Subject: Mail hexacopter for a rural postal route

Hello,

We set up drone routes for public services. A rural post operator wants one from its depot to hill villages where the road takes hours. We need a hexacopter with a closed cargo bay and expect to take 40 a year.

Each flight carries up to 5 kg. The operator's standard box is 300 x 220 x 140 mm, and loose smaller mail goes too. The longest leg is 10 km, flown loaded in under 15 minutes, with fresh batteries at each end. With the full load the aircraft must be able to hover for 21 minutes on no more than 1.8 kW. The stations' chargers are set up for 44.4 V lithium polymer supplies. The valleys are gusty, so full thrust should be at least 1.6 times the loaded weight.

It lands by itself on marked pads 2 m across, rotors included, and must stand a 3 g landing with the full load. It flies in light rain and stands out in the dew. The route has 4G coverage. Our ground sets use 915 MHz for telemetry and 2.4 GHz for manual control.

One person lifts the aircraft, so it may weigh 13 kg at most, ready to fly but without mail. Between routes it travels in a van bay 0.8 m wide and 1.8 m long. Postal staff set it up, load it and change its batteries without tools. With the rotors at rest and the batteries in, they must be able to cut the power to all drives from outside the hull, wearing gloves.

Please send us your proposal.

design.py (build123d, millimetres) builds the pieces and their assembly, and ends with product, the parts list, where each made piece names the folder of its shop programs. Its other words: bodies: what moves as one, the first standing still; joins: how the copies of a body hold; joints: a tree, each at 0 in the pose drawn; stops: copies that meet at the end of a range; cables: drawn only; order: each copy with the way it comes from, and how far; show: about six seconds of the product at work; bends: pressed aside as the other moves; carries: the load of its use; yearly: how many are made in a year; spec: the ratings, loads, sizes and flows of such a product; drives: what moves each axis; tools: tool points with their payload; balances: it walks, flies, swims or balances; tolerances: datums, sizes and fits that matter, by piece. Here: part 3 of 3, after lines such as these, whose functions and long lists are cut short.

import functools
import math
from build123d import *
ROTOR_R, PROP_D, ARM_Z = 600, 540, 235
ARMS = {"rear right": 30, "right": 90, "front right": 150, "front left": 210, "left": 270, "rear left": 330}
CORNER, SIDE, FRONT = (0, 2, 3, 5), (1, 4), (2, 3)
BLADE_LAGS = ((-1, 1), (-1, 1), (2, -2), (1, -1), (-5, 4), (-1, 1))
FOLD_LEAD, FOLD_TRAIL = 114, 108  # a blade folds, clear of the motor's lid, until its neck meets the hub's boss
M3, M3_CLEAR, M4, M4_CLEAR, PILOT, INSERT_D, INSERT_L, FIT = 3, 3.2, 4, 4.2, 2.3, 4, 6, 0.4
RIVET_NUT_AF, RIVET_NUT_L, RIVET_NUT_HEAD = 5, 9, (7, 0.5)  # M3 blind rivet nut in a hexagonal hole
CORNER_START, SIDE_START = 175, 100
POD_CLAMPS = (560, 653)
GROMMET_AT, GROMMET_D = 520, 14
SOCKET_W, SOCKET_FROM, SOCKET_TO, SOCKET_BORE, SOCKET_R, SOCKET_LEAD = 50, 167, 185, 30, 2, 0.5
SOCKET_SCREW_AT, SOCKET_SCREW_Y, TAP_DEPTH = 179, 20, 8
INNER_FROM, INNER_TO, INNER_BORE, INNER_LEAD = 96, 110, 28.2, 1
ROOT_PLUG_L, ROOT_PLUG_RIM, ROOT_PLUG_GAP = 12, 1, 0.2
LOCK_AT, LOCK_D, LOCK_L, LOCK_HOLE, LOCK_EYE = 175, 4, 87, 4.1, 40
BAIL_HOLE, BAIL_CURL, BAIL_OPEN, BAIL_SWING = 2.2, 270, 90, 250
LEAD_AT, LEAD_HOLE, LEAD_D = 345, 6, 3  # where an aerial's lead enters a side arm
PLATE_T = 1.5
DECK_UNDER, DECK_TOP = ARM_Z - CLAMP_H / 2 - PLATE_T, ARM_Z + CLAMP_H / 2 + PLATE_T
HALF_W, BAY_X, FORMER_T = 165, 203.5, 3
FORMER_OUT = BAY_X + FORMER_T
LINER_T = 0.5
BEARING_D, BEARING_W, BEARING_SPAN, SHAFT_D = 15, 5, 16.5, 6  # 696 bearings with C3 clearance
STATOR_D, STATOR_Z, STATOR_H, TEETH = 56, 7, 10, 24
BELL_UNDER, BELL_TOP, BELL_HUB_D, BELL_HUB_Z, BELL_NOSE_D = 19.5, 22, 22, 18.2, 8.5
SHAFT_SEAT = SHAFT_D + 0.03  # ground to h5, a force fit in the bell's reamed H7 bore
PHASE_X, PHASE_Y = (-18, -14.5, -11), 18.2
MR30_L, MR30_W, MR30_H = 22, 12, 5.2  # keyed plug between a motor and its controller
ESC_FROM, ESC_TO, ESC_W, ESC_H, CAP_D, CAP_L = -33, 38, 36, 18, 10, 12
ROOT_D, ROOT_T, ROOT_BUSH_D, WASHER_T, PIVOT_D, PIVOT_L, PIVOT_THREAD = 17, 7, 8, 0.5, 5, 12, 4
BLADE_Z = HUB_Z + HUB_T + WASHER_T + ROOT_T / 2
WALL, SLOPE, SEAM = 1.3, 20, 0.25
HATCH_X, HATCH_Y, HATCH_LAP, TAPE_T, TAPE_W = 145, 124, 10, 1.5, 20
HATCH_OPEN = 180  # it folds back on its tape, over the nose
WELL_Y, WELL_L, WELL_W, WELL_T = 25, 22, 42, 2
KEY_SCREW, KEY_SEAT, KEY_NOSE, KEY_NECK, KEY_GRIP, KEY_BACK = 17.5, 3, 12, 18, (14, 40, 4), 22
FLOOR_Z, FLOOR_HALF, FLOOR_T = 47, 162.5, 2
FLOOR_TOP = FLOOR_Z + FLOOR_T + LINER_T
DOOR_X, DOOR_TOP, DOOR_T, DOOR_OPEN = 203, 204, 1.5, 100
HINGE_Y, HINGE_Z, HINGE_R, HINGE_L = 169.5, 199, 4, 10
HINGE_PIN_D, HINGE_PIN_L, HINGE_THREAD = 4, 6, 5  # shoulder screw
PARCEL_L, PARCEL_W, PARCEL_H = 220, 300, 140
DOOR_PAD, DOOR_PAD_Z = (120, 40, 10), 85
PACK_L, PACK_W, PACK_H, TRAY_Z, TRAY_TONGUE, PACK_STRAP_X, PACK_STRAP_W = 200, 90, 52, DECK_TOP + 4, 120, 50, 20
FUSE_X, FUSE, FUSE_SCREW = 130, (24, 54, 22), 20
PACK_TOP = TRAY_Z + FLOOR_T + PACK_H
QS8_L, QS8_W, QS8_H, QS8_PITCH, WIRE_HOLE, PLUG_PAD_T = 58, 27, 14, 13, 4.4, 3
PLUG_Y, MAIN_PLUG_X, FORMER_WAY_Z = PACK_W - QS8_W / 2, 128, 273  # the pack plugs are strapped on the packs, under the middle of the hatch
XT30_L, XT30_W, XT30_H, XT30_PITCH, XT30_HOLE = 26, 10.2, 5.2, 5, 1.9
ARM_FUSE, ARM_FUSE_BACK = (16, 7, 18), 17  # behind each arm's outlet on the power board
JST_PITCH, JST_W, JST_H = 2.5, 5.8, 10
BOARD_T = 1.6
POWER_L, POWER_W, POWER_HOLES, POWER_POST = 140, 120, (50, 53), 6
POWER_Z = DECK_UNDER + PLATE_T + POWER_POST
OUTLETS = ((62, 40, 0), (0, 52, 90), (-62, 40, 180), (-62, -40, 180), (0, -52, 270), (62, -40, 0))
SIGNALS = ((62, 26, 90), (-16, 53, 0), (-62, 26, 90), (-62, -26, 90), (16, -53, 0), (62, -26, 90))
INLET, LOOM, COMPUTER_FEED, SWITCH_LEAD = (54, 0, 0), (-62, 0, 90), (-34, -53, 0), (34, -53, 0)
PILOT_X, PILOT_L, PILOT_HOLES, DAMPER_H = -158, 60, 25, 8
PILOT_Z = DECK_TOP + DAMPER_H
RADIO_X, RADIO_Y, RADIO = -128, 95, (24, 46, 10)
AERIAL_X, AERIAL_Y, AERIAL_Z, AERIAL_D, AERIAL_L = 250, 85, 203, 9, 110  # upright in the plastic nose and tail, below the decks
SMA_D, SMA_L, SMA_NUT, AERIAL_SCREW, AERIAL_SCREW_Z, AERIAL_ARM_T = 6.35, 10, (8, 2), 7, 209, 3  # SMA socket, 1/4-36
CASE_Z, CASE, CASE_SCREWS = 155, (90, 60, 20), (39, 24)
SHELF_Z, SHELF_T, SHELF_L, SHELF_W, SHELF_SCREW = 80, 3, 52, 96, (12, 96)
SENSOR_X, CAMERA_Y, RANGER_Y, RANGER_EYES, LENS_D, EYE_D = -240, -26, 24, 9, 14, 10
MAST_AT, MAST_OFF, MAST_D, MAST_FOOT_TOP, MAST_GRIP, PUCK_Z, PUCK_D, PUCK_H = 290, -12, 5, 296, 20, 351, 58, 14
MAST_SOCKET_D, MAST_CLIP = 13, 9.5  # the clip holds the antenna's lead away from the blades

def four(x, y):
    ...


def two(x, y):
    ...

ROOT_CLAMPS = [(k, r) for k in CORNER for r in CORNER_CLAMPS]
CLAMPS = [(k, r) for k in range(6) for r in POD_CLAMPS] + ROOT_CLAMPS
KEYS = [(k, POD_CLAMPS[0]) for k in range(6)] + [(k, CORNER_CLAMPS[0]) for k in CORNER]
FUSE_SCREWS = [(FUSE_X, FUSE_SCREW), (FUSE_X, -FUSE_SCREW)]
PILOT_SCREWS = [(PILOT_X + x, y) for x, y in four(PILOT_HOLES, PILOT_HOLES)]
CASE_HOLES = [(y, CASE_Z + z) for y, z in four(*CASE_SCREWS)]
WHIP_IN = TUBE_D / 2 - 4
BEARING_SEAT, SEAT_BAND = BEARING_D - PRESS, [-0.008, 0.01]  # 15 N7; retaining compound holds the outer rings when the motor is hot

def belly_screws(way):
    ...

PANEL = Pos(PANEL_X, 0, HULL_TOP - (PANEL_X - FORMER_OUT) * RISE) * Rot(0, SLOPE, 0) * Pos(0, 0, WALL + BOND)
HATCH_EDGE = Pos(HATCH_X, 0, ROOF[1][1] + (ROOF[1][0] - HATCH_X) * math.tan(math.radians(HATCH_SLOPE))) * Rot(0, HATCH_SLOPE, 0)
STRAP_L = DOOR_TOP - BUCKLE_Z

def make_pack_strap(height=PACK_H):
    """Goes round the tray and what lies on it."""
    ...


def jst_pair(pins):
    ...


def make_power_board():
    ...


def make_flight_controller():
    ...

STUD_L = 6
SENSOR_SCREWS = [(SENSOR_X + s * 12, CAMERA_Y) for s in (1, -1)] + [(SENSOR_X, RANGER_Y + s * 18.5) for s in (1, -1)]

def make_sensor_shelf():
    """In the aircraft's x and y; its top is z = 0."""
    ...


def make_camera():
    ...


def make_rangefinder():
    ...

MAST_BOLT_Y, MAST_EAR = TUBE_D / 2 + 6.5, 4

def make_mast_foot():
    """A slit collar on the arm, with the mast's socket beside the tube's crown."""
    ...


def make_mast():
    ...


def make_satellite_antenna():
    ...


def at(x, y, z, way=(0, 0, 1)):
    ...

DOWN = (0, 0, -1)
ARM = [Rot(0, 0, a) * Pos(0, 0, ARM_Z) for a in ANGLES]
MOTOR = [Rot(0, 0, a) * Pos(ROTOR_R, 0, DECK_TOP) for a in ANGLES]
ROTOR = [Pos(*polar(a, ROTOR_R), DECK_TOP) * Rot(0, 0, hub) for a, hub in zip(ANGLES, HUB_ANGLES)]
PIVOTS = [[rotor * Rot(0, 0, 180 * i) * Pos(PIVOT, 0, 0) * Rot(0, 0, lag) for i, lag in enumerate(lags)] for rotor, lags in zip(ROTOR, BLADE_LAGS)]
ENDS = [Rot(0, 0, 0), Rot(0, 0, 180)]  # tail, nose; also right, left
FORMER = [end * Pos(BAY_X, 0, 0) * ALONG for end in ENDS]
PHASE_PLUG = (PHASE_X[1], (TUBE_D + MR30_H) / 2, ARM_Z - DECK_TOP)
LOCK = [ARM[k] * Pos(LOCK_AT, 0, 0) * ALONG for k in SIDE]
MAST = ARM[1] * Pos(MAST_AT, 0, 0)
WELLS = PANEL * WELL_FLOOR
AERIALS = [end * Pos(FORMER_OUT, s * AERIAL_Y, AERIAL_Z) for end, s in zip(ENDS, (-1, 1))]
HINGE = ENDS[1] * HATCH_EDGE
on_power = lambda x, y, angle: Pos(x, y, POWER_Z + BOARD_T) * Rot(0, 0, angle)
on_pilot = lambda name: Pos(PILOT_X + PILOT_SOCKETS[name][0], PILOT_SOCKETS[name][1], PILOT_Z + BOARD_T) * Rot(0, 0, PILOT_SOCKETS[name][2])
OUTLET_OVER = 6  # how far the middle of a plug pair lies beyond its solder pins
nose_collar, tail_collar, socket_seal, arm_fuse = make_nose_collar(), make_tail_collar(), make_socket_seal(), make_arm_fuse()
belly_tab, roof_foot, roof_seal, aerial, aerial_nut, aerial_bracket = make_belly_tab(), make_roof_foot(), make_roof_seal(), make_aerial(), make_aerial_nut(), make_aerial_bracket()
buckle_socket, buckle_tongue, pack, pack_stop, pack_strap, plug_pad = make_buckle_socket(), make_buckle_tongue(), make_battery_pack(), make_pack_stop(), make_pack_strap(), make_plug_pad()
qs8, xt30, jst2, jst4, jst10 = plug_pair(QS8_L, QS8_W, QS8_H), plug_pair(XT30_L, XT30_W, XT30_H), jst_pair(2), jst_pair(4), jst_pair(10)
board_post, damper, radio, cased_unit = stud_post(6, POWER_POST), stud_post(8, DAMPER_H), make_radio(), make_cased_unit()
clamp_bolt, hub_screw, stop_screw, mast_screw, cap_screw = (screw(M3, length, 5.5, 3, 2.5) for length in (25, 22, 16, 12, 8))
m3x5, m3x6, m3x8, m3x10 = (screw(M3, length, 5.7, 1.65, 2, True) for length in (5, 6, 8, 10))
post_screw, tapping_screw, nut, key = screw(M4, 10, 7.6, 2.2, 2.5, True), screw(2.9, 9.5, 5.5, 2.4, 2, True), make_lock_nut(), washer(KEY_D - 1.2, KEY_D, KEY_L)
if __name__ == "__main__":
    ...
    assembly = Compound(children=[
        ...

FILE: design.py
        *[Pos(0, s * PACK_W / 2, TRAY_Z + FLOOR_T) * pack for s in (1, -1)],  # Battery pack
        *[Pos(s * PACK_STRAP_X, 0, TRAY_Z) * pack_strap for s in (1, -1)],  # Pack strap
        Pos(0, 0, TRAY_Z) * make_pack_strap(PACK_H + PLUG_PAD_T + QS8_H),  # Plug strap-1
        *[Pos(0, s * PLUG_Y, PACK_TOP) * plug_pad for s in (1, -1)],  # Plug pad
        *[Pos(0, s * PLUG_Y, PACK_TOP + PLUG_PAD_T) * qs8 for s in (1, -1)],  # Pack plug
        Pos(0, 0, POWER_Z) * make_power_board(),  # Power board-1
        *[Pos(x, y, DECK_UNDER + PLATE_T) * board_post for x, y in four(*POWER_HOLES)],  # Board post
        *[Pos(x, y, DECK_TOP) * damper for x, y in PILOT_SCREWS],  # Damper
        *[at(x, y, z, DOWN) * nut for z, places in ((DECK_UNDER - LINER_T, four(*POWER_HOLES)), (DECK_TOP - PLATE_T, PILOT_SCREWS)) for x, y in places],  # Post nut
        *[Pos(x, y, z + BOARD_T) * m3x5 for z, places in ((POWER_Z, four(*POWER_HOLES)), (PILOT_Z, PILOT_SCREWS)) for x, y in places],  # Board screw
        Pos(MAIN_PLUG_X, 0, DECK_TOP - PLATE_T - QS8_H) * qs8,  # Main plug-1
        *[on_power(*place) * Pos(OUTLET_OVER, 0, 0) * xt30 for place in OUTLETS],  # Arm plug
        *[on_power(*place) * Pos(-ARM_FUSE_BACK, 0, 0) * arm_fuse for place in OUTLETS],  # Arm fuse
        *[on_power(*place) * jst2 for place in (*SIGNALS, COMPUTER_FEED, SWITCH_LEAD)],  # Two-pin plug
        *[place * jst10 for place in (on_power(*LOOM), on_pilot("loom"))],  # Loom plug
        *[on_pilot(name) * jst4 for name in ("receiver", "telemetry", "computer")],  # Four-pin plug
        on_pilot("satellite") * jst_pair(6),  # Six-pin plug-1
        Pos(PILOT_X, 0, PILOT_Z) * make_flight_controller(),  # Flight controller-1
        Pos(RADIO_X, RADIO_Y, DECK_TOP) * radio,  # Control receiver-1
        Pos(RADIO_X, -RADIO_Y, DECK_TOP) * Rot(0, 0, 180) * radio,  # Telemetry radio-1
        FORMER[0] * Pos(0, CASE_Z, FORMER_T) * cased_unit,  # Cellular modem-1
        FORMER[1] * Pos(0, CASE_Z, FORMER_T) * cased_unit,  # Landing computer-1
        *[a * aerial_bracket for a in AERIALS],  # Aerial bracket
        *[a * at(-FORMER_T, s * AERIAL_SCREW, AERIAL_SCREW_Z - AERIAL_Z, (-1, 0, 0)) * tapping_screw for a in AERIALS for s in (1, -1)],  # Bracket screw
        AERIALS[0] * Pos(AERIAL_X - FORMER_OUT, 0, 0) * aerial,  # Cellular aerial-1
        AERIALS[1] * Pos(AERIAL_X - FORMER_OUT, 0, 0) * aerial,  # Telemetry aerial-1
        *[a * Pos(AERIAL_X - FORMER_OUT, 0, AERIAL_ARM_T) * aerial_nut for a in AERIALS],  # Aerial nut
        *[f * at(y, z, 0, DOWN) * m3x8 for f in FORMER for y, z in CASE_HOLES],  # Case screw
        Pos(0, 0, SHELF_Z) * make_sensor_shelf(),  # Sensor shelf-1
        *[FORMER[1] * at(y, z, 0, DOWN) * tapping_screw for y, z in two(*SHELF_SCREW)],  # Shelf screw
        Pos(SENSOR_X, CAMERA_Y, SHELF_Z) * make_camera(),  # Landing camera-1
        Pos(SENSOR_X, RANGER_Y, SHELF_Z) * make_rangefinder(),  # Rangefinder-1
        *[at(x, y, SHELF_Z - SHELF_T, DOWN) * m3x8 for x, y in SENSOR_SCREWS],  # Sensor screw
        MAST * make_mast_foot(),  # Mast foot-1
        MAST * Pos(0, MAST_BOLT_Y, MAST_EAR) * mast_screw,  # Mast screw-1
        MAST * at(0, MAST_BOLT_Y, -MAST_EAR, DOWN) * nut,  # Mast nut-1
        MAST * Pos(0, MAST_OFF, MAST_FOOT_TOP - MAST_GRIP - ARM_Z) * make_mast(),  # Mast-1
        MAST * Pos(0, MAST_OFF, PUCK_Z - ARM_Z) * make_satellite_antenna(),  # Satellite antenna-1
    ])

# ---------------------------------------------------------------- the product
def copies(name, count, group=0):
    """The names of the copies in the group-th run of that many."""
    return [f"{name}-{group * count + i + 1}" for i in range(count)]


def one(name, index):
    return f"{name}-{index + 1}"


def spot(place, x=0, y=0, z=0):
    return [round(v, 2) for v in (place * Pos(x, y, z)).position]


def heading(place, x=0, y=0, z=0):
    return [round(v, 4) for v in (place * Pos(x, y, z)).position - place.position]


def made(folder, material, finish, **more):
    return {"folder": folder, "material": material, "finish": finish, **more}


def bought(name, finish, material, grams, **more):
    return {"bought": name, "finish": finish, "material": material, "grams": grams, **more}


def thread(male, start, end, d=M3, pitch=0.5):
    return {"male": male, "d": d, "pitch": pitch, "from": list(start), "to": list(end)}


def stud_threads(height):
    return [thread(True, (0, 0, 0), (0, 0, -STUD_L)), thread(False, (0, 0, height), (0, 0, height - 4.4))]


LAMINATE, ALU, ALU_HARD = "phenolic laminate", "aluminium 6061-T6", "aluminium 7075-T6"
CARBON, BLACK, ANODISED, HULL = "#1c1c1e plastic", "#18181a plastic", "#1e1e20 anodised", "#c5d1d9 plastic"
CASE_THREADS = [thread(False, (x, y, 0), (x, y, TAP_DEPTH)) for x, y in four(*CASE_SCREWS)]
BUCKLE, BEARING = "side-release buckle 25 mm, screw-on", "BEARING 696"
ROOT_POLES = "2 poles 30 A, 8 signal poles, 1 coaxial pole"
QS8_RATING = "110 A, 180 A peak"
pieces = {
    **{name: made(name.lower().replace(" ", "_"), material, finish) for material, finish, names in (
        (LAMINATE, CARBON, ("Controller plate", "Roof former", "Bay former", "Bay floor", "Battery tray")),
        (ALU, ANODISED, ("Clamp cap", "Clamp saddle", "Side socket", "Inner socket", "Deck spacer", "Former block", "Foot", "Floor rail", "Bearing spacer", "Bell")),
        (ALU_HARD, ANODISED, ("Lower deck", "Upper deck", "Motor plate", "Bay post", "Bay strut", "Motor base", "Hub", "Hub bar")),
        (ALU, "#48484a anodised", ("Corner arm", "Side arm")),
        (ALU, "#b8954a anodised", ("Arm collar",)),
        (ALU_HARD, "aluminium", ("Mast",)),
        ("stainless steel 303", "stainless steel", ("Motor shaft", "Lock pin")),
        ("stainless spring steel 301", "stainless steel", ("Lock bail",)),
        ("PA6-GF30", "#5d5f64 plastic", ("Blade CCW", "Blade CW")),
        ("ASA", HULL, ("Nose", "Tail", "Roof", "Hatch", "Door")),
        ("ASA", BLACK, ("Side band", "Floor skin")),
        ("PC V0", BLACK, ("Deck guard",)),
        ("PA12", HULL, ("Door lug", "Hatch pull")),
        ("PA12", "#4a4c4e plastic", ("Motor lid",)),
        ("PA12", "#34383c plastic", ("Tail panel",)),
        ("PA12", BLACK, ("Hull tab", "Belly tab", "Roof foot", "Catch seat", "Parcel guide", "Strap keeper", "Pack stop", "Aerial bracket", "Sensor shelf", "Mast foot")),
        ("foam", "dark grey foam", ("Door pad", "Plug pad")),
        ("fabric", "black fabric", ("Bay screen",)),
        ("fabric", "#32186e fabric", ("Strap",)),
        ("fabric", "#c5d1d9 fabric", ("Hinge tape",)),
        ("FR4", "green", ("Power board", "Flight controller"))) for name in names},
    **{name: {"bought": size, "finish": "blackened steel"} for size, names in (
        ("ISO4762 M3x25", ("Clamp bolt",)), ("ISO4762 M3x8", ("Cap screw",)), ("ISO4762 M3x12", ("Mast screw",)), ("ISO4762 M3x16", ("Stop screw",)), ("ISO4762 M4x16", ("Foot screw",)),
        ("ISO7380 M3x5", ("Board screw", "Motor screw")), ("ISO7380 M3x6", ("Arming socket screw",)), ("ISO7380 M3x10", ("Buckle bolt", "Strut screw", "Roof screw")), ("ISO7380 M4x10", ("Post screw",)),
        ("ISO7380 M3x8", ("Saddle screw", "Spacer screw", "Band screw", "Block screw", "Roof former screw", "Bay former screw", "Fuse screw", "Case screw", "Sensor screw"))) for name in names},
    **{name: {"bought": size, "finish": "stainless steel"} for size, names in (
        ("ISO4762 M3x22", ("Hub screw",)), ("ISO7380 M3x8", ("Socket screw", "Hull screw")), ("ISO10511 M3", ("Buckle nut", "Post nut", "Mast nut")),
        ("TAPPING 2.9x9.5", ("Tab screw", "Guide screw", "Bracket screw", "Shelf screw")),
        ("DIN6799 5", ("Shaft clip",)), ("MAGNET 10x3", ("Catch magnet",)), (BEARING, ("Bearing outer ring", "Bearing inner ring"))) for name in names},
    "Insert": {"bought": "INSERT M3x6"},
    "Rivet nut": bought("blind rivet nut M3, hexagonal body, low head", "stainless steel", "stainless steel", 0.8, threads=[thread(False, (0, 0, RIVET_NUT_HEAD[1]), (0, 0, -RIVET_NUT_L))]),
    "Foot pad": bought("push-in rubber foot 15 x 8 for a 12 mm bore", "black rubber", "rubber EPDM", 2.5),
    "Avionics switch": bought("sealed rocker switch 19 x 13, IP67, gold contacts", BLACK, "PA6", 5),
    "Stator": bought("brushless outrunner motor kit 56 x 10, 24N28P, 140 rpm/V, 44.4 V 750 W", "copper", "steel", 112),
    "Magnet ring": bought("brushless outrunner motor kit 56 x 10, 24N28P, 140 rpm/V, 44.4 V 750 W", ANODISED, "steel", 58),
    "Speed controller": bought("brushless speed controller 12S 50 V 40 A, coated, with heat sink and settable current limit", BLACK, "aluminium", 55),
    "Shaft shim": bought("shim washer 6 x 8.5 x 0.5", "brass", "brass", 0.1),
    "Blade washer": bought("PTFE washer 5 x 14 x 0.5", "white plastic", "PTFE", 0.1),
    "Blade bush": bought("knurled brass mould-in bush 5 x 8 x 7", "brass", "brass", 1.8),
    "Preload spring": bought("wave washer 6.3 x 8.5 for bearing preload, free height 1.5, 20 N at 0.7", "stainless steel", "stainless steel", 0.1, flexible=True),
    "Blade spring": bought("crest-to-crest wave spring 8 x 6.4, free height 2.8, 30 N at 1.8", "stainless steel", "stainless steel", 0.1, flexible=True),
    "Pivot screw": bought("low-head shoulder screw 5 x 12, M4, with thread lock", "stainless steel", "stainless steel", 3,
                          threads=[thread(True, (0, 0, -PIVOT_L), (0, 0, -PIVOT_L - PIVOT_THREAD), M4, 0.7)]),
    "Door spring": bought("stack of five disc springs DIN 2093 B8, free height 2.75, 80 N at 2.2", "blackened steel", "stainless steel", 0.4, flexible=True),
    "Door pin": bought("low-head shoulder screw 4 x 6, M3, with thread lock", "blackened steel", "stainless steel", 1.5,
                       threads=[thread(True, (0, 0, -HINGE_PIN_L), (0, 0, -HINGE_PIN_L - HINGE_THREAD))]),
    "Tube key": bought("spring pin ISO 8752 3 x 6", "stainless steel", "stainless steel", 0.2),
    "Hatch gasket": bought("self-adhesive extra-soft microcellular sealing strip 4 x 2, 5 kPa", "black foam", "foam", 1),
    "Roof seal": bought("self-adhesive extra-soft microcellular sealing strip 3 x 3, 5 kPa", "#c5d1d9 foam", "foam", 0.6),
    "Socket seal": bought("self-adhesive extra-soft microcellular sealing strip 10 x 3, 5 kPa", "black foam", "foam", 0.2),
    **{f"{shell} collar": bought(f"self-adhesive EPDM rubber sheet 1 mm, cut and slit for the arm slots of the {shell.lower()}", "black rubber", "rubber EPDM", 4, flexible=True)
       for shell in ("Nose", "Tail")},
    "Lead grommet": bought("membrane grommet for a 6 mm hole", "black rubber", "rubber EPDM", 0.1),
    "Root plug": bought(f"keyed blind-mate arm plug, {ROOT_POLES}", BLACK, "PA6", 9),
    "Root socket": bought(f"keyed blind-mate arm socket, {ROOT_POLES}", BLACK, "PA6", 9),
    "Slot grommet": bought("oblong cable grommet for a 34 x 16 slot", "black rubber", "rubber EPDM", 0.8),
    "Phase plug": bought("MR30 three-pole plug and socket, 30 A peak", BLACK, "PA6", 2.5),
    "Main fuse": bought("MIDI bolt-down fuse 58 V 125 A in a covered holder", BLACK, "PA6", 32,
                        threads=[thread(False, (0, y, 0), (0, y, TAP_DEPTH)) for _, y in FUSE_SCREWS]),
    "Red sleeve": bought("heat-shrink tube 32 mm, red", "#c8102e plastic", "PE", 5),
    "Grommet": bought("cable grommet for a 14 mm hole", "black rubber", "rubber EPDM", 0.5),
    "Tube bush": bought("open end cap for 28 x 0.8 tube", BLACK, "PA6", 0.7),
    "Cable tie": bought("cable tie 3.6 x 150", "white plastic", "PA6", 0.6, flexible=True),
    "Door buffer": bought("push-in rubber buffer for a 4 mm hole", "black rubber", "rubber EPDM", 0.2),
    "Buckle socket": bought(BUCKLE, BLACK, "acetal (POM)", 4),
    "Buckle tongue": bought(BUCKLE, BLACK, "acetal (POM)", 3),
    "Parcel": bought("corrugated parcel box 300 x 220 x 140", "#d9c7a3 paint", "card", 150, prop=True),
    "Battery pack": bought("lithium polymer battery 6S 22.2 V 16 Ah 15C, with protection, thermistor and balance lead", "#2c3e66 plastic", "lithium polymer", 1900),
    "Pack strap": bought("hook-and-loop strap 20 x 600", "#b02020 fabric", "fabric", 7, flexible=True),
    "Plug strap": bought("hook-and-loop strap 20 x 600", "#b02020 fabric", "fabric", 7, flexible=True),
    "Cargo strap": bought("hook-and-loop cinch strap 20 x 900", "black fabric", "fabric", 10, flexible=True),

    **{name: bought(f"QS8 keyed plug and socket, {QS8_RATING}", BLACK, "PA6", 30) for name in ("Pack plug", "Main plug")},
    "Arm plug": bought("XT30PW board plug and socket, 15 A, 30 A peak", "yellow plastic", "PA6", 3),
    "Arm fuse": bought("blade fuse 58 V 25 A in a soldered holder", BLACK, "PA6", 2),
    "Arming socket": bought(f"QS8-S anti-spark panel socket, {QS8_RATING}", BLACK, "PA6", 18,
                            threads=[thread(False, (0, s * KEY_SCREW, -WELL_T), (0, s * KEY_SCREW, -WELL_T - 4)) for s in (1, -1)]),
    "Arming key": bought(f"QS8 loop key with a T grip, {QS8_RATING}", "#34383c plastic", "PA6", 20),
    **{f"{name} plug": bought(f"JST XH header and plug, {pins} pins", "white plastic", "PA6", pins * 0.2) for name, pins in (("Two-pin", 2), ("Four-pin", 4), ("Six-pin", 6), ("Loom", 10))},
    "Board post": bought("brass stand-off M3 x 6, male-female", "brass", "brass", 1.4, threads=stud_threads(POWER_POST)),
    "Damper": bought("anti-vibration mount 8 x 8, M3 male-female", "#3060b0 plastic", "steel", 1.5, threads=stud_threads(DAMPER_H)),
    "Control receiver": bought("2.4 GHz control receiver, 5 V 0.3 W", BLACK, "ABS", 14),
    "Telemetry radio": bought("915 MHz telemetry radio, 5 V 1 W", BLACK, "ABS", 18),
    "Control aerial": bought("2.4 GHz whip aerial on a coaxial lead", BLACK, "ABS", 0.5),
    **{f"{name} aerial": bought(f"{band} dipole aerial 110 mm with SMA bulkhead socket", BLACK, "ABS", 12, threads=[thread(True, (0, 0, 0), (0, 0, SMA_L), SMA_D, 0.7)])
       for name, band in (("Telemetry", "915 MHz"), ("Cellular", "4G"))},
    "Aerial nut": bought("SMA bulkhead nut 1/4-36", "brass", "brass", 0.4, threads=[thread(False, (0, 0, 0), (0, 0, SMA_NUT[1]), SMA_D, 0.7)]),
    "Cellular modem": bought("4G modem in a case, USB, with aerial socket, 5 V 2 W", "aluminium", "aluminium", 70, threads=CASE_THREADS),
    "Landing computer": bought("single-board computer in a finned case, 5 V 5 W", "aluminium", "aluminium", 95, threads=CASE_THREADS),
    "Landing camera": bought("USB camera module, 5 V 1 W", BLACK, "ABS", 22,
                             threads=[thread(False, (x - SENSOR_X, 0, 0), (x - SENSOR_X, 0, TAP_DEPTH)) for x, _ in SENSOR_SCREWS[:2]]),
    "Rangefinder": bought("laser rangefinder 12 m, 5 V 0.6 W", BLACK, "ABS", 12,
                          threads=[thread(False, (0, y - RANGER_Y, 0), (0, y - RANGER_Y, TAP_DEPTH)) for _, y in SENSOR_SCREWS[2:]]),
    "Satellite antenna": bought("satellite receiver with compass, 58 mm puck, 5 V 0.3 W", "#55565c plastic", "ABS", 32),
}
pieces["Lock bail"]["flexible"] = True

bodies, joints, joins, stops, drives, order = {"frame": ["Lower deck-1"]}, [], [], [], [], []
UP = (0, 0, 1)


def put(names, way=UP, travel=30):
    return {"put": [names] if isinstance(names, str) else names, "from": list(way), "travel": travel}


def group(name, *steps):
    return {"group": name, "steps": list(steps)}


def first(name):
    return {"put": [name]}


def clamp_halves(k, r):
    return [one(piece, CLAMPS.index((k, r))) for piece in ("Clamp cap", "Clamp saddle")]


def clamp_parts(name, clamps):
    return [c for clamp in clamps for c in copies(name, 2, CLAMPS.index(clamp))]


def tube(k):
    return one("Corner arm", CORNER.index(k)) if k in CORNER else one("Side arm", SIDE.index(k))


def blade_copy(k, i):
    return one("Blade CW" if k % 2 else "Blade CCW", k // 2 * 2 + i)


def carrier(k):
    """The body that arm k belongs to."""
    return f"{list(ARMS)[k]} arm" if k in SIDE else "frame"


joins += [[half, tube(k), "clamp"] for k, r in CLAMPS for half in clamp_halves(k, r)]
joins += [[one("Tube key", i), other, "press"] for i, key in enumerate(KEYS) for other in (clamp_halves(*key)[0], tube(key[0]))]

# Side arms: the bail's eye is sprung off the pin's tip and swung down, the pin is drawn, and the arm pulls out of its sockets and its plug
MAST_PARTS = ["Mast foot-1", "Mast screw-1", "Mast nut-1", "Mast-1", "Satellite antenna-1"]
PIN_OUT, ARM_OUT = (LOCK_L + SOCKET_W) / 2 + 5, SOCKET_TO - SIDE_START + 10
for i, k in enumerate(SIDE):
    arm, pin, bail = carrier(k), f"{list(ARMS)[k]} lock pin", f"{list(ARMS)[k]} bail"
    bodies[arm] = [tube(k), one("Arm collar", i), one("Root plug", i), *copies("Lead grommet", 2, i), *(["Control aerial-1"] if i else MAST_PARTS)]
    bodies[pin], bodies[bail] = [one("Lock pin", i)], [one("Lock bail", i)]
    joints += [{"name": pin, "type": "slide", "on": "frame", "moves": pin, "at": spot(LOCK[i]), "axis": heading(LOCK[i], x=1),
                "range": [SOCKET_W / 2 + 1 - LOCK_EYE, PIN_OUT], "after": {bail: BAIL_OPEN}, "comes_out": True},
               {"name": bail, "type": "hinge", "on": pin, "moves": bail, "at": spot(LOCK[i], x=LOCK_EYE), "axis": heading(LOCK[i], z=1), "range": [0, BAIL_SWING], "slack": True},
               {"name": arm, "type": "slide", "on": "frame", "moves": arm, "at": spot(LOCK[i]), "axis": heading(LOCK[i], z=1),
                "range": [0, ARM_OUT], "after": {bail: BAIL_OPEN, pin: PIN_OUT}, "comes_out": True}]
    stops.append({"joint": arm, "at": 0, "between": [one("Arm collar", i), one("Side socket", i)]})
    joins += [[one("Arm collar", i), tube(k), "glue"], [one("Root plug", i), tube(k), "glue"], [one("Root socket", i), one("Inner socket", i), "glue"],
              *([g, tube(k), "snap"] for g in copies("Lead grommet", 2, i))]
joins += [["Mast foot-1", "Side arm-1", "clamp"], ["Mast-1", "Mast foot-1", "glue"], ["Mast-1", "Satellite antenna-1", "glue"], ["Control aerial-1", "Lead grommet-3", "glue"]]

# Rotors: each motor is built first and then screwed to its plate, and each arm complete with its motor
for k, name in enumerate(ARMS):
    rotor, mine = f"{name} rotor", lambda piece: one(piece, k)
    outer, inner, ties = copies("Bearing outer ring", 2, k), copies("Bearing inner ring", 2, k), copies("Cable tie", 2, k)
    pod, clamps, inward = [(k, r) for r in POD_CLAMPS], [c for c in CLAMPS if c[0] == k], heading(ARM[k], x=-1)
    keys = [one("Tube key", KEYS.index(c)) for c in clamps if c in KEYS]
    bodies[rotor] = [*map(mine, ("Magnet ring", "Bell", "Motor shaft", "Motor lid", "Preload spring", "Shaft shim", "Shaft clip", "Hub", "Hub bar")), *inner,
                     *copies("Hub screw", 2, k), *copies("Pivot screw", 2, k), *copies("Blade washer", 2, k), *copies("Blade spring", 2, k)]
    joints.append({"name": rotor, "type": "hinge", "on": carrier(k), "moves": rotor, "at": spot(ROTOR[k]), "axis": [0, 0, (-1) ** k]})
    drives.append({"joint": rotor, "by": [mine("Stator"), mine("Magnet ring")], "rated": 0.8, "peak": 1.2, "speed": 31200, "brake": False})
    for i in range(2):
        blade_name, lag, blade_bush = f"{name} blade {i + 1}", BLADE_LAGS[k][i] * (-1) ** k, one("Blade bush", 2 * k + i)
        bodies[blade_name] = [blade_copy(k, i), blade_bush]
        joints.append({"name": blade_name, "type": "hinge", "on": rotor, "moves": blade_name, "at": spot(PIVOTS[k][i], z=BLADE_Z), "axis": [0, 0, (-1) ** k],
                       "range": [-FOLD_TRAIL - lag, FOLD_LEAD - lag], "holds_by": [one("Blade spring", 2 * k + i), blade_bush]})
        stops += [{"joint": blade_name, "at": end, "between": [blade_copy(k, i), mine("Hub")]} for end in joints[-1]["range"]]
        joins.append([blade_copy(k, i), blade_bush, "overmould"])
    joins += [[mine("Stator"), mine("Motor base"), "glue"], [mine("Magnet ring"), mine("Bell"), "glue"], [mine("Motor lid"), mine("Bell"), "glue"],
              [mine("Motor shaft"), mine("Bell"), "press"], [mine("Shaft clip"), mine("Motor shaft"), "snap"], [mine("Grommet"), tube(k), "snap"],
              *([ring, mine("Motor base"), "press"] for ring in outer), *([ring, mine("Motor shaft"), "glue"] for ring in inner), [mine("Phase plug"), tube(k), "glue"],
              *([t, mine(piece), "tie"] for t in ties for piece in ("Speed controller", "Controller plate"))]
    fittings = []
    if k in FRONT:
        fittings.append(put(one("Red sleeve", FRONT.index(k)), inward, 280))
        joins.append([one("Red sleeve", FRONT.index(k)), tube(k), "crimp"])  # shrunk on with heat
    if k in CORNER:
        fittings.append(put(one("Tube bush", CORNER.index(k)), inward))
        joins.append([one("Tube bush", CORNER.index(k)), tube(k), "glue"])
    else:
        i = SIDE.index(k)
        bodies[carrier(k)] += [*map(mine, ("Grommet", "Motor plate", "Controller plate", "Speed controller", "Phase plug", "Motor base", "Bearing spacer", "Stator")),
                               *outer, *ties, *keys, *copies("Motor screw", 4, k), *(half for c in pod for half in clamp_halves(*c)),
                               *(c for piece in ("Clamp bolt", "Cap screw", "Saddle screw") for c in clamp_parts(piece, pod))]
        fittings += [put(g, heading(ARM[k], y=s)) for g, s in zip(copies("Lead grommet", 2, i), (1, -1))]
        fittings += [put("Control aerial-1", heading(ARM[k], y=1))] if i else [put(c, *way) for c, way in zip(MAST_PARTS, ((inward, 220), (), (DOWN,), (), ()))]
        fittings += [put(one("Arm collar", i), inward, 110), put(one("Root plug", i), inward)]
    order.append(group(
        f"{name} arm", first(tube(k)), *fittings, put(mine("Grommet"), DOWN),
        put([clamp_halves(*c)[0] for c in clamps]), put(keys), put([clamp_halves(*c)[1] for c in clamps], DOWN), put(clamp_parts("Clamp bolt", clamps), DOWN, 50),
        group(f"{name} motor", first(mine("Motor base")), put([outer[1], inner[1]], DOWN), put(mine("Bearing spacer"), DOWN), put([outer[0], inner[0]], DOWN),
              put(mine("Stator")), put(mine("Preload spring")),
              group(f"{name} bell", first(mine("Bell")), put(mine("Magnet ring"), DOWN), put(mine("Motor shaft"), UP, 40), put(mine("Motor lid"))),
              put(f"@{name} bell"), put(mine("Shaft shim"), DOWN), put(mine("Shaft clip"), heading(ROTOR[k], x=-1), 40),
              put(mine("Motor plate"), DOWN), put(copies("Motor screw", 4, k), DOWN)),
        put(f"@{name} motor"), put(clamp_parts("Cap screw", pod)), put(mine("Controller plate"), DOWN), put(clamp_parts("Saddle screw", pod), DOWN),
        put(mine("Speed controller"), DOWN), put(mine("Phase plug"), heading(ARM[k], y=1)), {"put": ties, "in_place": "tied"}))

# Cargo bay
for e, (end, way) in enumerate(zip(ENDS, (1, -1))):
    out, inside = heading(end, x=1), heading(end, x=-1)
    unit, aerial = (("Cellular modem-1", "Cellular aerial-1"), ("Landing computer-1", "Telemetry aerial-1"))[e]
    belly_tab_copies, inserts = copies("Belly tab", 2, e), copies("Insert", 2, 2 + e)
    sensors = [group("landing sensors", first("Sensor shelf-1"), put(["Landing camera-1", "Rangefinder-1"]), put(copies("Sensor screw", 4), DOWN)),
               put("@landing sensors", out), put(copies("Shelf screw", 2), inside)] if e else []
    order.append(group(f"bay end {e + 1}", first(one("Bay former", e)), put(one("Bay screen", e), inside),
                       put(belly_tab_copies, out), put(copies("Tab screw", 4, e), inside), put(inserts, heading(belly_screws(way)[0], z=1)),
                       put(unit, out), put(copies("Case screw", 4, e), inside), *sensors,
                       put(one("Aerial bracket", e), out), put(copies("Bracket screw", 2, e), inside), put(aerial, DOWN), put(one("Aerial nut", e)),
                       put(copies("Bay post", 2, e), inside), put(copies("Bay former screw", 4, e), out),
                       put(copies("Foot", 2, e), DOWN), put(copies("Foot screw", 2, e), DOWN, 60), put(copies("Foot pad", 2, e), DOWN)))
    joins += [[a, b, "press"] for a, b in (*zip(copies("Foot pad", 2, e), copies("Foot", 2, e)), *zip(inserts, belly_tab_copies))]
    joins += [[one("Floor rail", e), other, "glue"] for other in (*copies("Bay former", 2), "Bay floor-1")]
    joins.append([one("Bay screen", e), one("Bay former", e), "glue"])
joins += [["Floor skin-1", "Bay floor-1", "glue"], ["Cargo strap-1", "Bay floor-1", "tie"]]
order += [
    group("floor", first("Bay floor-1"), put(copies("Floor rail", 2), DOWN), put(copies("Buckle bolt", 8), UP, 40), put(copies("Buckle socket", 4), DOWN),
          put(copies("Buckle nut", 8), DOWN), put("Floor skin-1"), put(copies("Parcel guide", 2)), put(copies("Guide screw", 8), DOWN)),
    first("@floor"), put("@bay end 1", (1, 0, 0)), put("@bay end 2", (-1, 0, 0))]

# Deck
POWER_PLUGS = [*copies("Arm plug", 6), *copies("Arm fuse", 6), *copies("Two-pin plug", 8), "Loom plug-1"]
PILOT_PLUGS = ["Loom plug-2", *copies("Four-pin plug", 3), "Six-pin plug-1"]
# A plug and its socket are drawn as one piece: only the socket is soldered or bonded, and the plug pulls out
joins += [[plug, "Power board-1", "solder"] for plug in POWER_PLUGS] + [[plug, "Flight controller-1", "solder"] for plug in PILOT_PLUGS]
joins += [[c, "Upper deck-1", "glue"] for c in ("Control receiver-1", "Telemetry radio-1", "Main plug-1")] + [["Deck guard-1", "Lower deck-1", "glue"]]
joins += [[c, "Upper deck-1", how] for piece, count, how in (("Rivet nut", 8, "crimp"), ("Slot grommet", 2, "snap")) for c in copies(piece, count)]
order += [
    group("lower deck", first("Lower deck-1"), put(copies("Deck spacer", 8)), put(copies("Spacer screw", 8), DOWN),
          put(copies("Side socket", 2) + copies("Inner socket", 2)), put(copies("Socket screw", 8), DOWN),
          *(put(one("Root socket", i), heading(ARM[k], x=-1)) for i, k in enumerate(SIDE)),
          *(put(f"@{list(ARMS)[k]} arm", UP, 60) for k in CORNER), put(clamp_parts("Saddle screw", ROOT_CLAMPS), DOWN),
          put(copies("Former block", 4, 1), DOWN), put(copies("Block screw", 4, 1)), put("Deck guard-1", DOWN), put(copies("Board post", 4)), put(copies("Post nut", 4), DOWN),
          group("power board", first("Power board-1"), put(POWER_PLUGS)), put("@power board"), put(copies("Board screw", 4))),
    put("@lower deck"), put(copies("Post screw", 4)),
    *(put(c, (0, b, 0)) for i, (_, b) in enumerate(four(1, 1)) for c in (one("Bay strut", i), copies("Strut screw", 2, i))),
    group("upper deck", first("Upper deck-1"), put(copies("Rivet nut", 8)), put(copies("Slot grommet", 2)), put(copies("Former block", 4)), put(copies("Block screw", 4), DOWN),
          *(step for e, end in enumerate(ENDS) for step in (put(one("Roof former", e), heading(end, x=1)), put(copies("Roof former screw", 2, e), heading(end, x=1)))),
          group("tray", first("Battery tray-1"), put("Pack stop-1", (1, 0, 0)), put("Pack stop-2", (-1, 0, 0))), put("@tray"), put(copies("Stop screw", 4)),
          put("Main fuse-1"), put(copies("Fuse screw", 2), DOWN), put("Main plug-1", DOWN), put(copies("Damper", 4)), put(copies("Post nut", 4, 1), DOWN),
          group("flight controller", first("Flight controller-1"), put(PILOT_PLUGS)), put("@flight controller"), put(copies("Board screw", 4, 1)),
          put(["Control receiver-1", "Telemetry radio-1"])),
    put("@upper deck", UP, 60), put(clamp_parts("Cap screw", ROOT_CLAMPS)), put(copies("Spacer screw", 8, 1) + copies("Socket screw", 8, 1)),
    put("Parcel-1", (0, -1, 0), 330), {"put": ["Cargo strap-1"], "in_place": "tied"}]
bodies["parcel"] = ["Parcel-1"]
joints.append({"name": "parcel", "type": "slide", "on": "frame", "moves": "parcel", "at": [0, 0, FLOOR_TOP], "axis": [0, -1, 0],
               "range": [DOOR_PAD[2] + DOOR_T + PARCEL_W / 2 - HALF_W, 330], "after": {"left door": DOOR_OPEN}, "comes_out": True})

# Doors: their pins go in from outside, before the nose and tail; two buckles lock each door
for e, (side, name) in enumerate(zip(ENDS, ("right door", "left door"))):
    door_copy, out, inserts = one("Door", e), heading(side, y=1), copies("Insert", 2, 4 + e)
    lugs, pins, springs, buffers, straps, keepers, tongues = (
        copies(piece, 2, e) for piece in ("Door lug", "Door pin", "Door spring", "Door buffer", "Strap", "Strap keeper", "Buckle tongue"))
    bodies[name] = [door_copy, one("Door pad", e), *lugs, *inserts, *pins, *springs, *buffers, *straps, *keepers, *tongues]
    joints.append({"name": name, "type": "hinge", "on": "frame", "moves": name, "at": spot(side, 0, HINGE_Y, HINGE_Z), "axis": heading(side, x=1), "range": [0, DOOR_OPEN],
                   "holds_by": [springs[1], one("Bay former", e)]})
    stops.append({"joint": name, "at": DOOR_OPEN, "between": [door_copy, one("Side arm", e)]})
    joins += [[c, door_copy, how] for group_of, how in ((lugs + keepers + straps + [one("Door pad", e)], "glue"), (buffers, "snap")) for c in group_of]
    joins += [[s, t, "sew"] for s, t in zip(straps, tongues)] + [[i, lug_copy, "press"] for i, lug_copy in zip(inserts, lugs)]
    order += [group(name, first(door_copy), put(lugs, out), *(put(i, heading(side, x=s)) for i, s in zip(inserts, (-1, 1))), put(buffers, out), put(one("Door pad", e), heading(side, y=-1)),
                    *(step for s, t in zip(straps, tongues) for step in (group(s.lower(), first(s), put(t, UP, STRAP_L + 10)), put(f"@{s.lower()}", out, 50))), put(keepers, out)),
              put(f"@{name}", out, 40),
              *(put(c, heading(side, x=s)) for pair, s in zip(zip(springs, pins), (-1, 1)) for c in pair)]

# Hull: the nose and tail are screwed on from below and from the open deck, then the roof through its hatch; the roof comes off alone
for e, shell in enumerate(("Tail-1", "Nose-1")):
    joins += [join for t, i in zip(copies("Hull tab", 2, e), copies("Insert", 2, e)) for join in ([t, shell, "glue"], [i, t, "press"])]
    joins += [[c, shell, "glue"] for c in copies(f"{shell[:-2]} collar", 2)]
joins += [["Tail panel-1", "Tail-1", "glue"], ["Avionics switch-1", "Tail panel-1", "snap"], ["Hinge tape-1", "Hatch-1", "glue"], ["Hatch pull-1", "Hatch-1", "glue"],
          *([c, "Roof-1", "glue"] for c in ("Hinge tape-1", "Hatch gasket-1", *copies("Roof seal", 2), *copies("Roof foot", 4), *copies("Catch seat", 2)))]
for i in range(2):
    joins += [[one("Catch magnet", i), one("Catch seat", i), "glue"], [one("Catch magnet", i + 2), "Hatch-1", "glue"]]
    joins += [[c, one("Side band", i), "glue"] for c in copies("Socket seal", 2, i)]
bodies["hatch"], bodies["arming key"] = ["Hatch-1", "Hatch pull-1", *copies("Catch magnet", 2, 1)], ["Arming key-1"]
joints += [{"name": "hatch", "type": "hinge", "on": "frame", "moves": "hatch", "at": spot(HINGE, z=2 * WALL + TAPE_T), "axis": [0, -1, 0], "range": [0, HATCH_OPEN],
            "flexes": "Hinge tape-1", "holds_by": ["Catch magnet-1", "Catch magnet-3"]},
           {"name": "arming key", "type": "slide", "on": "frame", "moves": "arming key", "at": spot(WELLS, y=WELL_Y), "axis": heading(WELLS, z=1), "range": [0, 2 * KEY_NOSE],
            "comes_out": True, "holds_by": ["Arming key-1", "Arming socket-1"]}]
order += [
    group("tail panel", first("Tail panel-1"), put("Arming socket-1", heading(WELLS, z=-1)), put([*copies("Arming socket screw", 2), "Avionics switch-1"], heading(WELLS, z=1))),
    group("tail", first("Tail-1"), put(copies("Hull tab", 2), (-1, 0, 0)), put(copies("Insert", 2), (-1, 0, 0)), put("@tail panel", heading(PANEL, z=1), 50)),
    group("nose", first("Nose-1"), put(copies("Hull tab", 2, 1), (1, 0, 0)), put(copies("Insert", 2, 1), (1, 0, 0))),
    *(step for e, (way, shell) in enumerate(((1, "@tail"), (-1, "@nose"))) for step in (
        put(shell, (way, 0, 0), 100), put(copies("Hull screw", 2, e), (-way, 0, 0)), put(copies("Hull screw", 2, 2 + e), heading(belly_screws(way)[0], z=1)))),
    {"put": copies("Nose collar", 2) + copies("Tail collar", 2), "in_place": "opened"},
    group("roof", first("Roof-1"), put(copies("Roof foot", 4), DOWN, 40), put(copies("Catch seat", 2), DOWN, 80), put(copies("Catch magnet", 2), heading(HATCH_EDGE, z=1)),
          put("Hinge tape-1"), put("Hatch gasket-1"), *(put(one("Roof seal", e), heading(side, y=1)) for e, side in enumerate(ENDS))),
    put("@roof", UP, 90), put(copies("Roof screw", 4), UP, 100),
    *(put(c, heading(side, y=1), 15) for e, side in enumerate(ENDS) for c in (one("Side band", e), copies("Band screw", 2, e) + copies("Band screw", 2, e + 2), copies("Socket seal", 2, e))),
    *(step for i, k in enumerate(SIDE) for step in (put(f"@{carrier(k)}", heading(ARM[k], x=1), ARM_OUT), put(one("Lock pin", i), heading(ARM[k], y=1), LOCK_L))),
    {"put": copies("Lock bail", 2), "in_place": "opened"},
    *(put(c, UP, 100) for c in copies("Battery pack", 2)), put(copies("Plug pad", 2)), put(copies("Pack plug", 2)), {"put": [*copies("Pack strap", 2), "Plug strap-1"], "in_place": "tied"},
    group("hatch", first("Hatch-1"), put(copies("Catch magnet", 2, 1), DOWN), put("Hatch pull-1")), put("@hatch")]
joins += [[s, other, "tie"] for s in copies("Pack strap", 2) for other in ("Battery tray-1", *copies("Battery pack", 2))]
joins += [["Plug strap-1", other, "tie"] for other in ("Battery tray-1", *copies("Pack plug", 2))] + [[*pair, "glue"] for pair in zip(copies("Plug pad", 2), copies("Pack plug", 2))]

# Propellers, and last the arming key
for k, name in enumerate(ARMS):
    blades = [group(f"{name} blade {i + 1}", first(blade_copy(k, i)), put(one("Blade bush", 2 * k + i))) for i in range(2)]  # moulded in
    order += [put(one("Hub", k)), put(copies("Blade washer", 2, k)), *blades, *(put(f"@{b['group']}") for b in blades), put(copies("Blade spring", 2, k)),
              put(one("Hub bar", k)), put(copies("Hub screw", 2, k) + copies("Pivot screw", 2, k))]
order.append(put("Arming key-1", heading(WELLS, z=1)))


def cable(d, colour, *points, place=Location(), body="frame"):
    """A lead through points; each may end in the way that the lead runs there."""
    spots = [Vector(p[:3]) for p in points]
    ways = [Vector(p[3]) if len(p) > 3 else (spots[min(i + 1, len(spots) - 1)] - spots[max(i - 1, 0)]) for i, (p, s) in enumerate(zip(points, spots))]
    return {"d": d, "finish": f"{colour} rubber", "through": [[body, spot(place, *s), heading(place, *w.normalized())] for s, w in zip(spots, ways)]}


# Rails:
#   44.4 V, 40 A in hover and 100 A peak: two 6S packs in series through their plugs and the 125 A main fuse -> arming key -> main plug -> two leads soldered into the
#     power board -> shunts -> six 25 A arm fuses -> six arm plugs; QS8 plugs and 8 AWG. Pulling the arming key cuts all drives.
#   5 V 3 A, first converter of the power board -> loom -> flight controller (3.3 V regulator), satellite antenna, control receiver, telemetry radio.
#   5 V 3 A, second converter -> landing computer -> camera, rangefinder and modem.
#   Each converter has a 2 A fuse at its input. The avionics switch closes to turn both off, so a contact that opens in flight leaves them on.
# Each motor: three phase leads and a keyed plug from its speed controller, which needs 17 A at most, and is limited to 18 A, through a 14 AWG pair from its arm plug; its signal comes from a timer
#   output of the flight controller through the loom, the power board and a two-pin plug. There are no brakes or encoders.
# A side arm's leads pass its root plug and socket: so do those of the satellite antenna on the right and of the control aerial on the left.
# The telemetry radio and the modem each have a coaxial lead to an upright aerial, in the nose and in the tail.
# The loom is a ten-way ribbon, drawn by its thickness. The leads of the tail's key and switch hang in loops that let the tail be drawn back;
#   their bullet plugs and push-on terminals are left out
AFT, FORE, LEFT, RIGHT = (1, 0, 0), (-1, 0, 0), (0, -1, 0), (0, 1, 0)
POWER_TOP, PILOT_TOP = POWER_Z + BOARD_T, PILOT_Z + BOARD_T + JST_H
ROOT_BACK, ROOT_FRONT = INNER_FROM - ROOT_PLUG_L, SIDE_START + ROOT_PLUG_L
MAIN_D, COAX_D = 6, 1.8
cables = []
for k in range(6):
    back, esc_in, lead = ARM[k].inverse(), ROTOR_R + ESC_FROM, functools.partial(cable, body=carrier(k))
    outlet, signal = back * on_power(*OUTLETS[k]), back * on_power(*SIGNALS[k])
    top, start = Vector(spot(signal, z=JST_H)), ROOT_BACK if k in SIDE else CORNER_START - 2
    toward = Vector(start - top.X, -top.Y, 0).normalized()
    mouth = lambda s: (*spot(outlet, OUTLET_OVER + XT30_L / 2, s * XT30_PITCH / 2, XT30_H / 2), heading(outlet, x=1))
    for d, colour, source, y, z, drop in ((3.2, "red", [mouth(-1)], -1.8, -6, -1.5), (3.2, "black", [mouth(1)], 1.8, -6, -1.5),
                                          (2, "white", [(*top, UP), (*(top + toward * 7 + Vector(0, 0, 7)), tuple(toward))], 0, 5.5, 3.5)):
        to_arm = [*source, (start, y, z, AFT)]
        along_arm = [(GROMMET_AT - 22 + drop, y, z, AFT), (GROMMET_AT + drop / 2, y, -12.5, (1, 0, -2.2)), (GROMMET_AT + 22, y, -33 + 2 * drop, AFT), (esc_in, y, -33 + 2 * drop, AFT)]
        if k in SIDE:
            cables += [cable(d, colour, *to_arm, place=ARM[k]), lead(d, colour, (ROOT_FRONT, y, z, AFT), *along_arm, place=ARM[k])]
        else:
            cables.append(cable(d, colour, *to_arm, *along_arm, place=ARM[k]))
    for x in PHASE_X:
        _, y, z = PHASE_PLUG
        cables += [lead(2.2, "black", (x, ESC_W / 2, DECK_UNDER - DECK_TOP - 8, (0, 0.3, 1)), (x, PHASE_Y + 0.6, DECK_UNDER - DECK_TOP, (0, -0.15, 1)), (x, y, z - MR30_L / 2, UP), place=MOTOR[k]),
                   lead(2.2, "black", (x, y, z + MR30_L / 2, UP), (x, PHASE_Y, 0, UP), (x, PHASE_Y, STATOR_Z - 2, UP), place=MOTOR[k])]
PIN, PLUG_Z, FUSE_Z, MAIN_Z = QS8_PITCH / 2, PACK_TOP + PLUG_PAD_T + QS8_H / 2, DECK_TOP + FUSE[2] / 2, DECK_TOP - PLATE_T - QS8_H / 2
KEY_LUGS = [(*spot(WELLS, 0, WELL_Y + s * PIN, -KEY_BACK), heading(WELLS, z=s)) for s in (1, -1)]
pilot_plug = lambda name: (*spot(on_pilot(name), z=JST_H), UP)
power_plug = lambda place: (*spot(on_power(*place), z=JST_H), UP)
over_packs = lambda y: [(QS8_L / 2, y, PLUG_Z, AFT), (PACK_L / 2 - 5, y - math.copysign(20, y), PLUG_Z - PLUG_PAD_T, AFT)]
main_plug = lambda s: (MAIN_PLUG_X + QS8_L / 2, s * PIN, MAIN_Z, FORE)
radio_socket = lambda s: (RADIO_X - s * RADIO[0] / 4, s * (RADIO_Y - RADIO[1] / 2 - 8), DECK_TOP + RADIO[2] / 2)
aerial_top = lambda way: [(way * AERIAL_X, -AERIAL_Y, AERIAL_Z + SMA_L + z, DOWN) for z in (5, 0)]
CASE_X, CASE_TOP, CASE_BOTTOM = FORMER_OUT + CASE[2] / 2, CASE_Z + CASE[1] / 2, CASE_Z - CASE[1] / 2
MAST_X, WAY_Y = -MAST_OFF, 58
cables += [
    *(cable(MAIN_D, colour, (-92, y, PACK_TOP, (1, 0, 0.5)), (-66, y, PLUG_Z, AFT), (-QS8_L / 2, y, PLUG_Z, AFT))
      for s in (1, -1) for y, colour in ((s * PLUG_Y + PIN, "red"), (s * PLUG_Y - PIN, "black"))),
    *(cable(MAIN_D, "red", *over_packs(s * (PLUG_Y - PIN)), (FUSE_X, s * (FUSE[1] / 2 + 20), FUSE_Z + 20, DOWN), (FUSE_X, s * FUSE[1] / 2, FUSE_Z, (0, -s, 0))) for s in (1, -1)),
    cable(MAIN_D, "red", *over_packs(PLUG_Y + PIN), (190, WAY_Y, FORMER_WAY_Z, AFT), (220, WAY_Y, FORMER_WAY_Z, AFT), (262, 70, 230, DOWN), (262, 70, 205, DOWN),
          (256, 51, 185, (-0.3, -0.95, 0)), (250, WELL_Y + PIN, 205, UP), (250, WELL_Y + PIN, 225, UP), KEY_LUGS[0]),
    cable(MAIN_D, "red", KEY_LUGS[1], (250, WELL_Y - PIN, 225, DOWN), (250, WELL_Y - PIN, 195, DOWN), (250, -1, 175, LEFT), (250, -20, 195, UP), (250, -20, 212, UP),
          (222, -12, 240, (-1, 0.3, 0)), main_plug(1)),
    cable(MAIN_D, "black", *over_packs(-PLUG_Y - PIN), (190, -WAY_Y, FORMER_WAY_Z, AFT), (FORMER_OUT + 4, -WAY_Y, FORMER_WAY_Z, AFT), (FORMER_OUT + 24, -WAY_Y, FORMER_WAY_Z - 20, DOWN),
          (FORMER_OUT + 4, -WAY_Y, FORMER_WAY_Z - 40, FORE), main_plug(-1)),
    *(cable(MAIN_D, colour, (MAIN_PLUG_X - QS8_L / 2, s * PIN, MAIN_Z, FORE), (INLET[0] + MAIN_Z - POWER_TOP, s * PIN, MAIN_Z, FORE), (INLET[0], s * PIN, POWER_TOP, DOWN))
      for s, colour in ((1, "red"), (-1, "black"))),
    cable(2.5, "grey", power_plug(SWITCH_LEAD), (SWITCH_LEAD[0] + 9, SWITCH_LEAD[1], POWER_TOP + JST_H + 9, AFT), (105, -40, 246, AFT), (215, -44, 246, AFT),
          (272, -54, 210, DOWN), (266, -42, 185, (-0.45, 0.9, 0)), (258, -WELL_Y - 4, 210, UP), (*spot(WELLS, 0, -WELL_Y - 3.5, -17), heading(WELLS, z=1))),
    cable(1.5, "grey", power_plug(LOOM), (LOOM[0] - 9, 0, POWER_TOP + JST_H + 9, FORE), (PILOT_X + 46, 0, POWER_TOP + JST_H + 9, FORE), (PILOT_X + 37, 0, DECK_TOP - 2, UP),
          (PILOT_X + 37, 0, PILOT_TOP + 1, UP), (PILOT_X + 30.5, 0, PILOT_TOP + 7.5, FORE), (*pilot_plug("loom")[:3], DOWN)),
    *(cable(2.5, "grey", pilot_plug(name), (PILOT_X + 14, s * 33, PILOT_TOP + 9, (0.4, s, 0)), (RADIO_X + s * 5, s * 56, DECK_TOP + 13, (0.3, s, -0.8)),
            (RADIO_X + s * 6, s * (RADIO_Y - RADIO[1] / 2), DECK_TOP + 5, (0, s, 0))) for name, s in (("receiver", 1), ("telemetry", -1))),
    cable(2.5, "grey", pilot_plug("computer"), (PILOT_X - 32, 0, PILOT_TOP + 8, FORE), (-BAY_X - 2, 0, PILOT_TOP + 1, (-1, 0, -0.9)), (-CASE_X - 2, 0, DECK_TOP - 10, DOWN), (-CASE_X, 0, CASE_TOP, DOWN)),
    cable(3, "red", power_plug(COMPUTER_FEED), (COMPUTER_FEED[0] - 10, COMPUTER_FEED[1], POWER_TOP + JST_H + 10, FORE), (-100, -42, 247), (-200, -30, 232, FORE), (-CASE_X, -30, 216, DOWN), (-CASE_X, -30, CASE_TOP, DOWN)),
    cable(3.5, "black", (-CASE_X, 30, CASE_TOP, UP), (-CASE_X, 30, 210, UP), (-200, 30, 226, AFT), (-125, 20, 240), (-70, 18, 248, AFT), (90, 18, 248, AFT), (198, 30, 228, AFT), (CASE_X, 30, 210, DOWN), (CASE_X, 30, CASE_TOP, DOWN)),
    *(cable(3, "black", (-CASE_X, y, CASE_BOTTOM, DOWN), (SENSOR_X + 4, y, SHELF_Z + top, (-0.3, 0, -1))) for y, top in ((CAMERA_Y, 18), (RANGER_Y, 16))),
    cable(LEAD_D, "black", (MAST_X + PUCK_D / 2, MAST_AT, PUCK_Z + 5, (1, 0, -0.4)), (MAST_X + 35, MAST_AT, PUCK_Z - 12, (-0.3, 0, -1)), (MAST_X + MAST_CLIP, MAST_AT, MAST_FOOT_TOP - 4, DOWN),
          (MAST_X + MAST_CLIP, MAST_AT, 272, DOWN), (25, MAST_AT + 16, 243, (0.2, 1, -0.6)), (28, LEAD_AT - 12, ARM_Z, RIGHT), (16, LEAD_AT, ARM_Z, FORE), (11, LEAD_AT, ARM_Z, FORE),
          (1, LEAD_AT - 10, ARM_Z, LEFT), (5, MAST_AT, ARM_Z + 5.5, LEFT), (5, ROOT_FRONT, ARM_Z + 5.5, LEFT), body="right arm"),
    cable(LEAD_D, "black", (5, ROOT_BACK, ARM_Z + 5.5, LEFT), (-8, 70, 246, FORE), (-110, 72, 248, (-1, -0.2, 0)), (PILOT_X + 4, 54, 243, (-1, -0.4, 0)),
          (PILOT_X - 8, 48, DECK_TOP, UP), (PILOT_X - 8, 48, PILOT_TOP, UP), (PILOT_X - 8, 36, PILOT_TOP + 12, LEFT), (*pilot_plug("satellite")[:3], DOWN)),
    cable(COAX_D, "black", (WHIP_IN, -LEAD_AT, ARM_Z, FORE), (3, 7 - LEAD_AT, ARM_Z, RIGHT), (5, -MAST_AT, ARM_Z + 5.5, RIGHT), (5, -ROOT_FRONT, ARM_Z + 5.5, RIGHT), body="left arm"),
    cable(COAX_D, "black", (5, -ROOT_BACK, ARM_Z + 5.5, RIGHT), (-8, -70, 246, FORE), (-120, -66, 246, FORE), (PILOT_X, -20, 244, RIGHT), (PILOT_X, 38, 244, RIGHT),
          (PILOT_X + 1, 48, DECK_TOP, UP), (PILOT_X + 9, 50, DECK_TOP + 8, AFT), (*radio_socket(1), RIGHT)),
    cable(COAX_D, "black", (*radio_socket(-1), RIGHT), (RADIO_X - 4, -53, DECK_TOP + 5, FORE), (-200, -52, FORMER_WAY_Z, FORE), (-236, -72, 256), *aerial_top(-1)),
    cable(COAX_D, "black", (CASE_X, -36, CASE_TOP, UP), (232, -58, 216), (244, -78, 226, (0.65, -0.75, 0)), *aerial_top(1)),
]

ROTORS = [f"{name} rotor" for name in ARMS]
product = {
    "name": "Postal hexacopter with a belly bay",
    "yearly": 40,
    "pieces": pieces, "bodies": bodies, "joins": joins, "joints": joints, "stops": stops, "drives": drives, "cables": cables, "order": order,
    "bends": [list(pair) for pair in zip(copies("Lock bail", 2), copies("Lock pin", 2))],
    "tolerances": {"Motor shaft": {"features": [{"at": [SHAFT_SEAT / 2, 0, BELL_TOP], "size": "h5"}]},
                   "Motor base": {"features": [{"at": [BEARING_SEAT / 2, 0, BEARING_W / 2], "size": SEAT_BAND}]}},
    "balances": True,
    "tools": [{"on": "Bay floor-1", "at": [0, 0, FLOOR_TOP + PARCEL_H / 2], "payload_kg": 5}],
    "carries": [{"on": copies("Floor rail", 2), "newtons": 150}],  # the payload in a landing of 3 g
    "show": [{"move": dict.fromkeys(ROTORS, 1440), "seconds": 3, "steady": True},
             {"move": {"left door": DOOR_OPEN, "hatch": 110}, "seconds": 1},
             {"move": {"parcel": 170}, "seconds": 1}, {"move": {"parcel": 0}, "seconds": 0.8},
             {"move": {"left door": 0, "hatch": 0}, "seconds": 0.8},
             {"move": dict.fromkeys(ROTORS, 2160), "seconds": 1.5, "steady": True}],
    "spec": {"grams": 10000,
             "volts": 44.4, "watts": 1800, "run_hours": 0.35,  # hovering with the full payload
             "loads": [{"on": one("Motor plate", k), "newtons": 50, "way": [0, 0, 1]} for k in (0, 1)]},
}
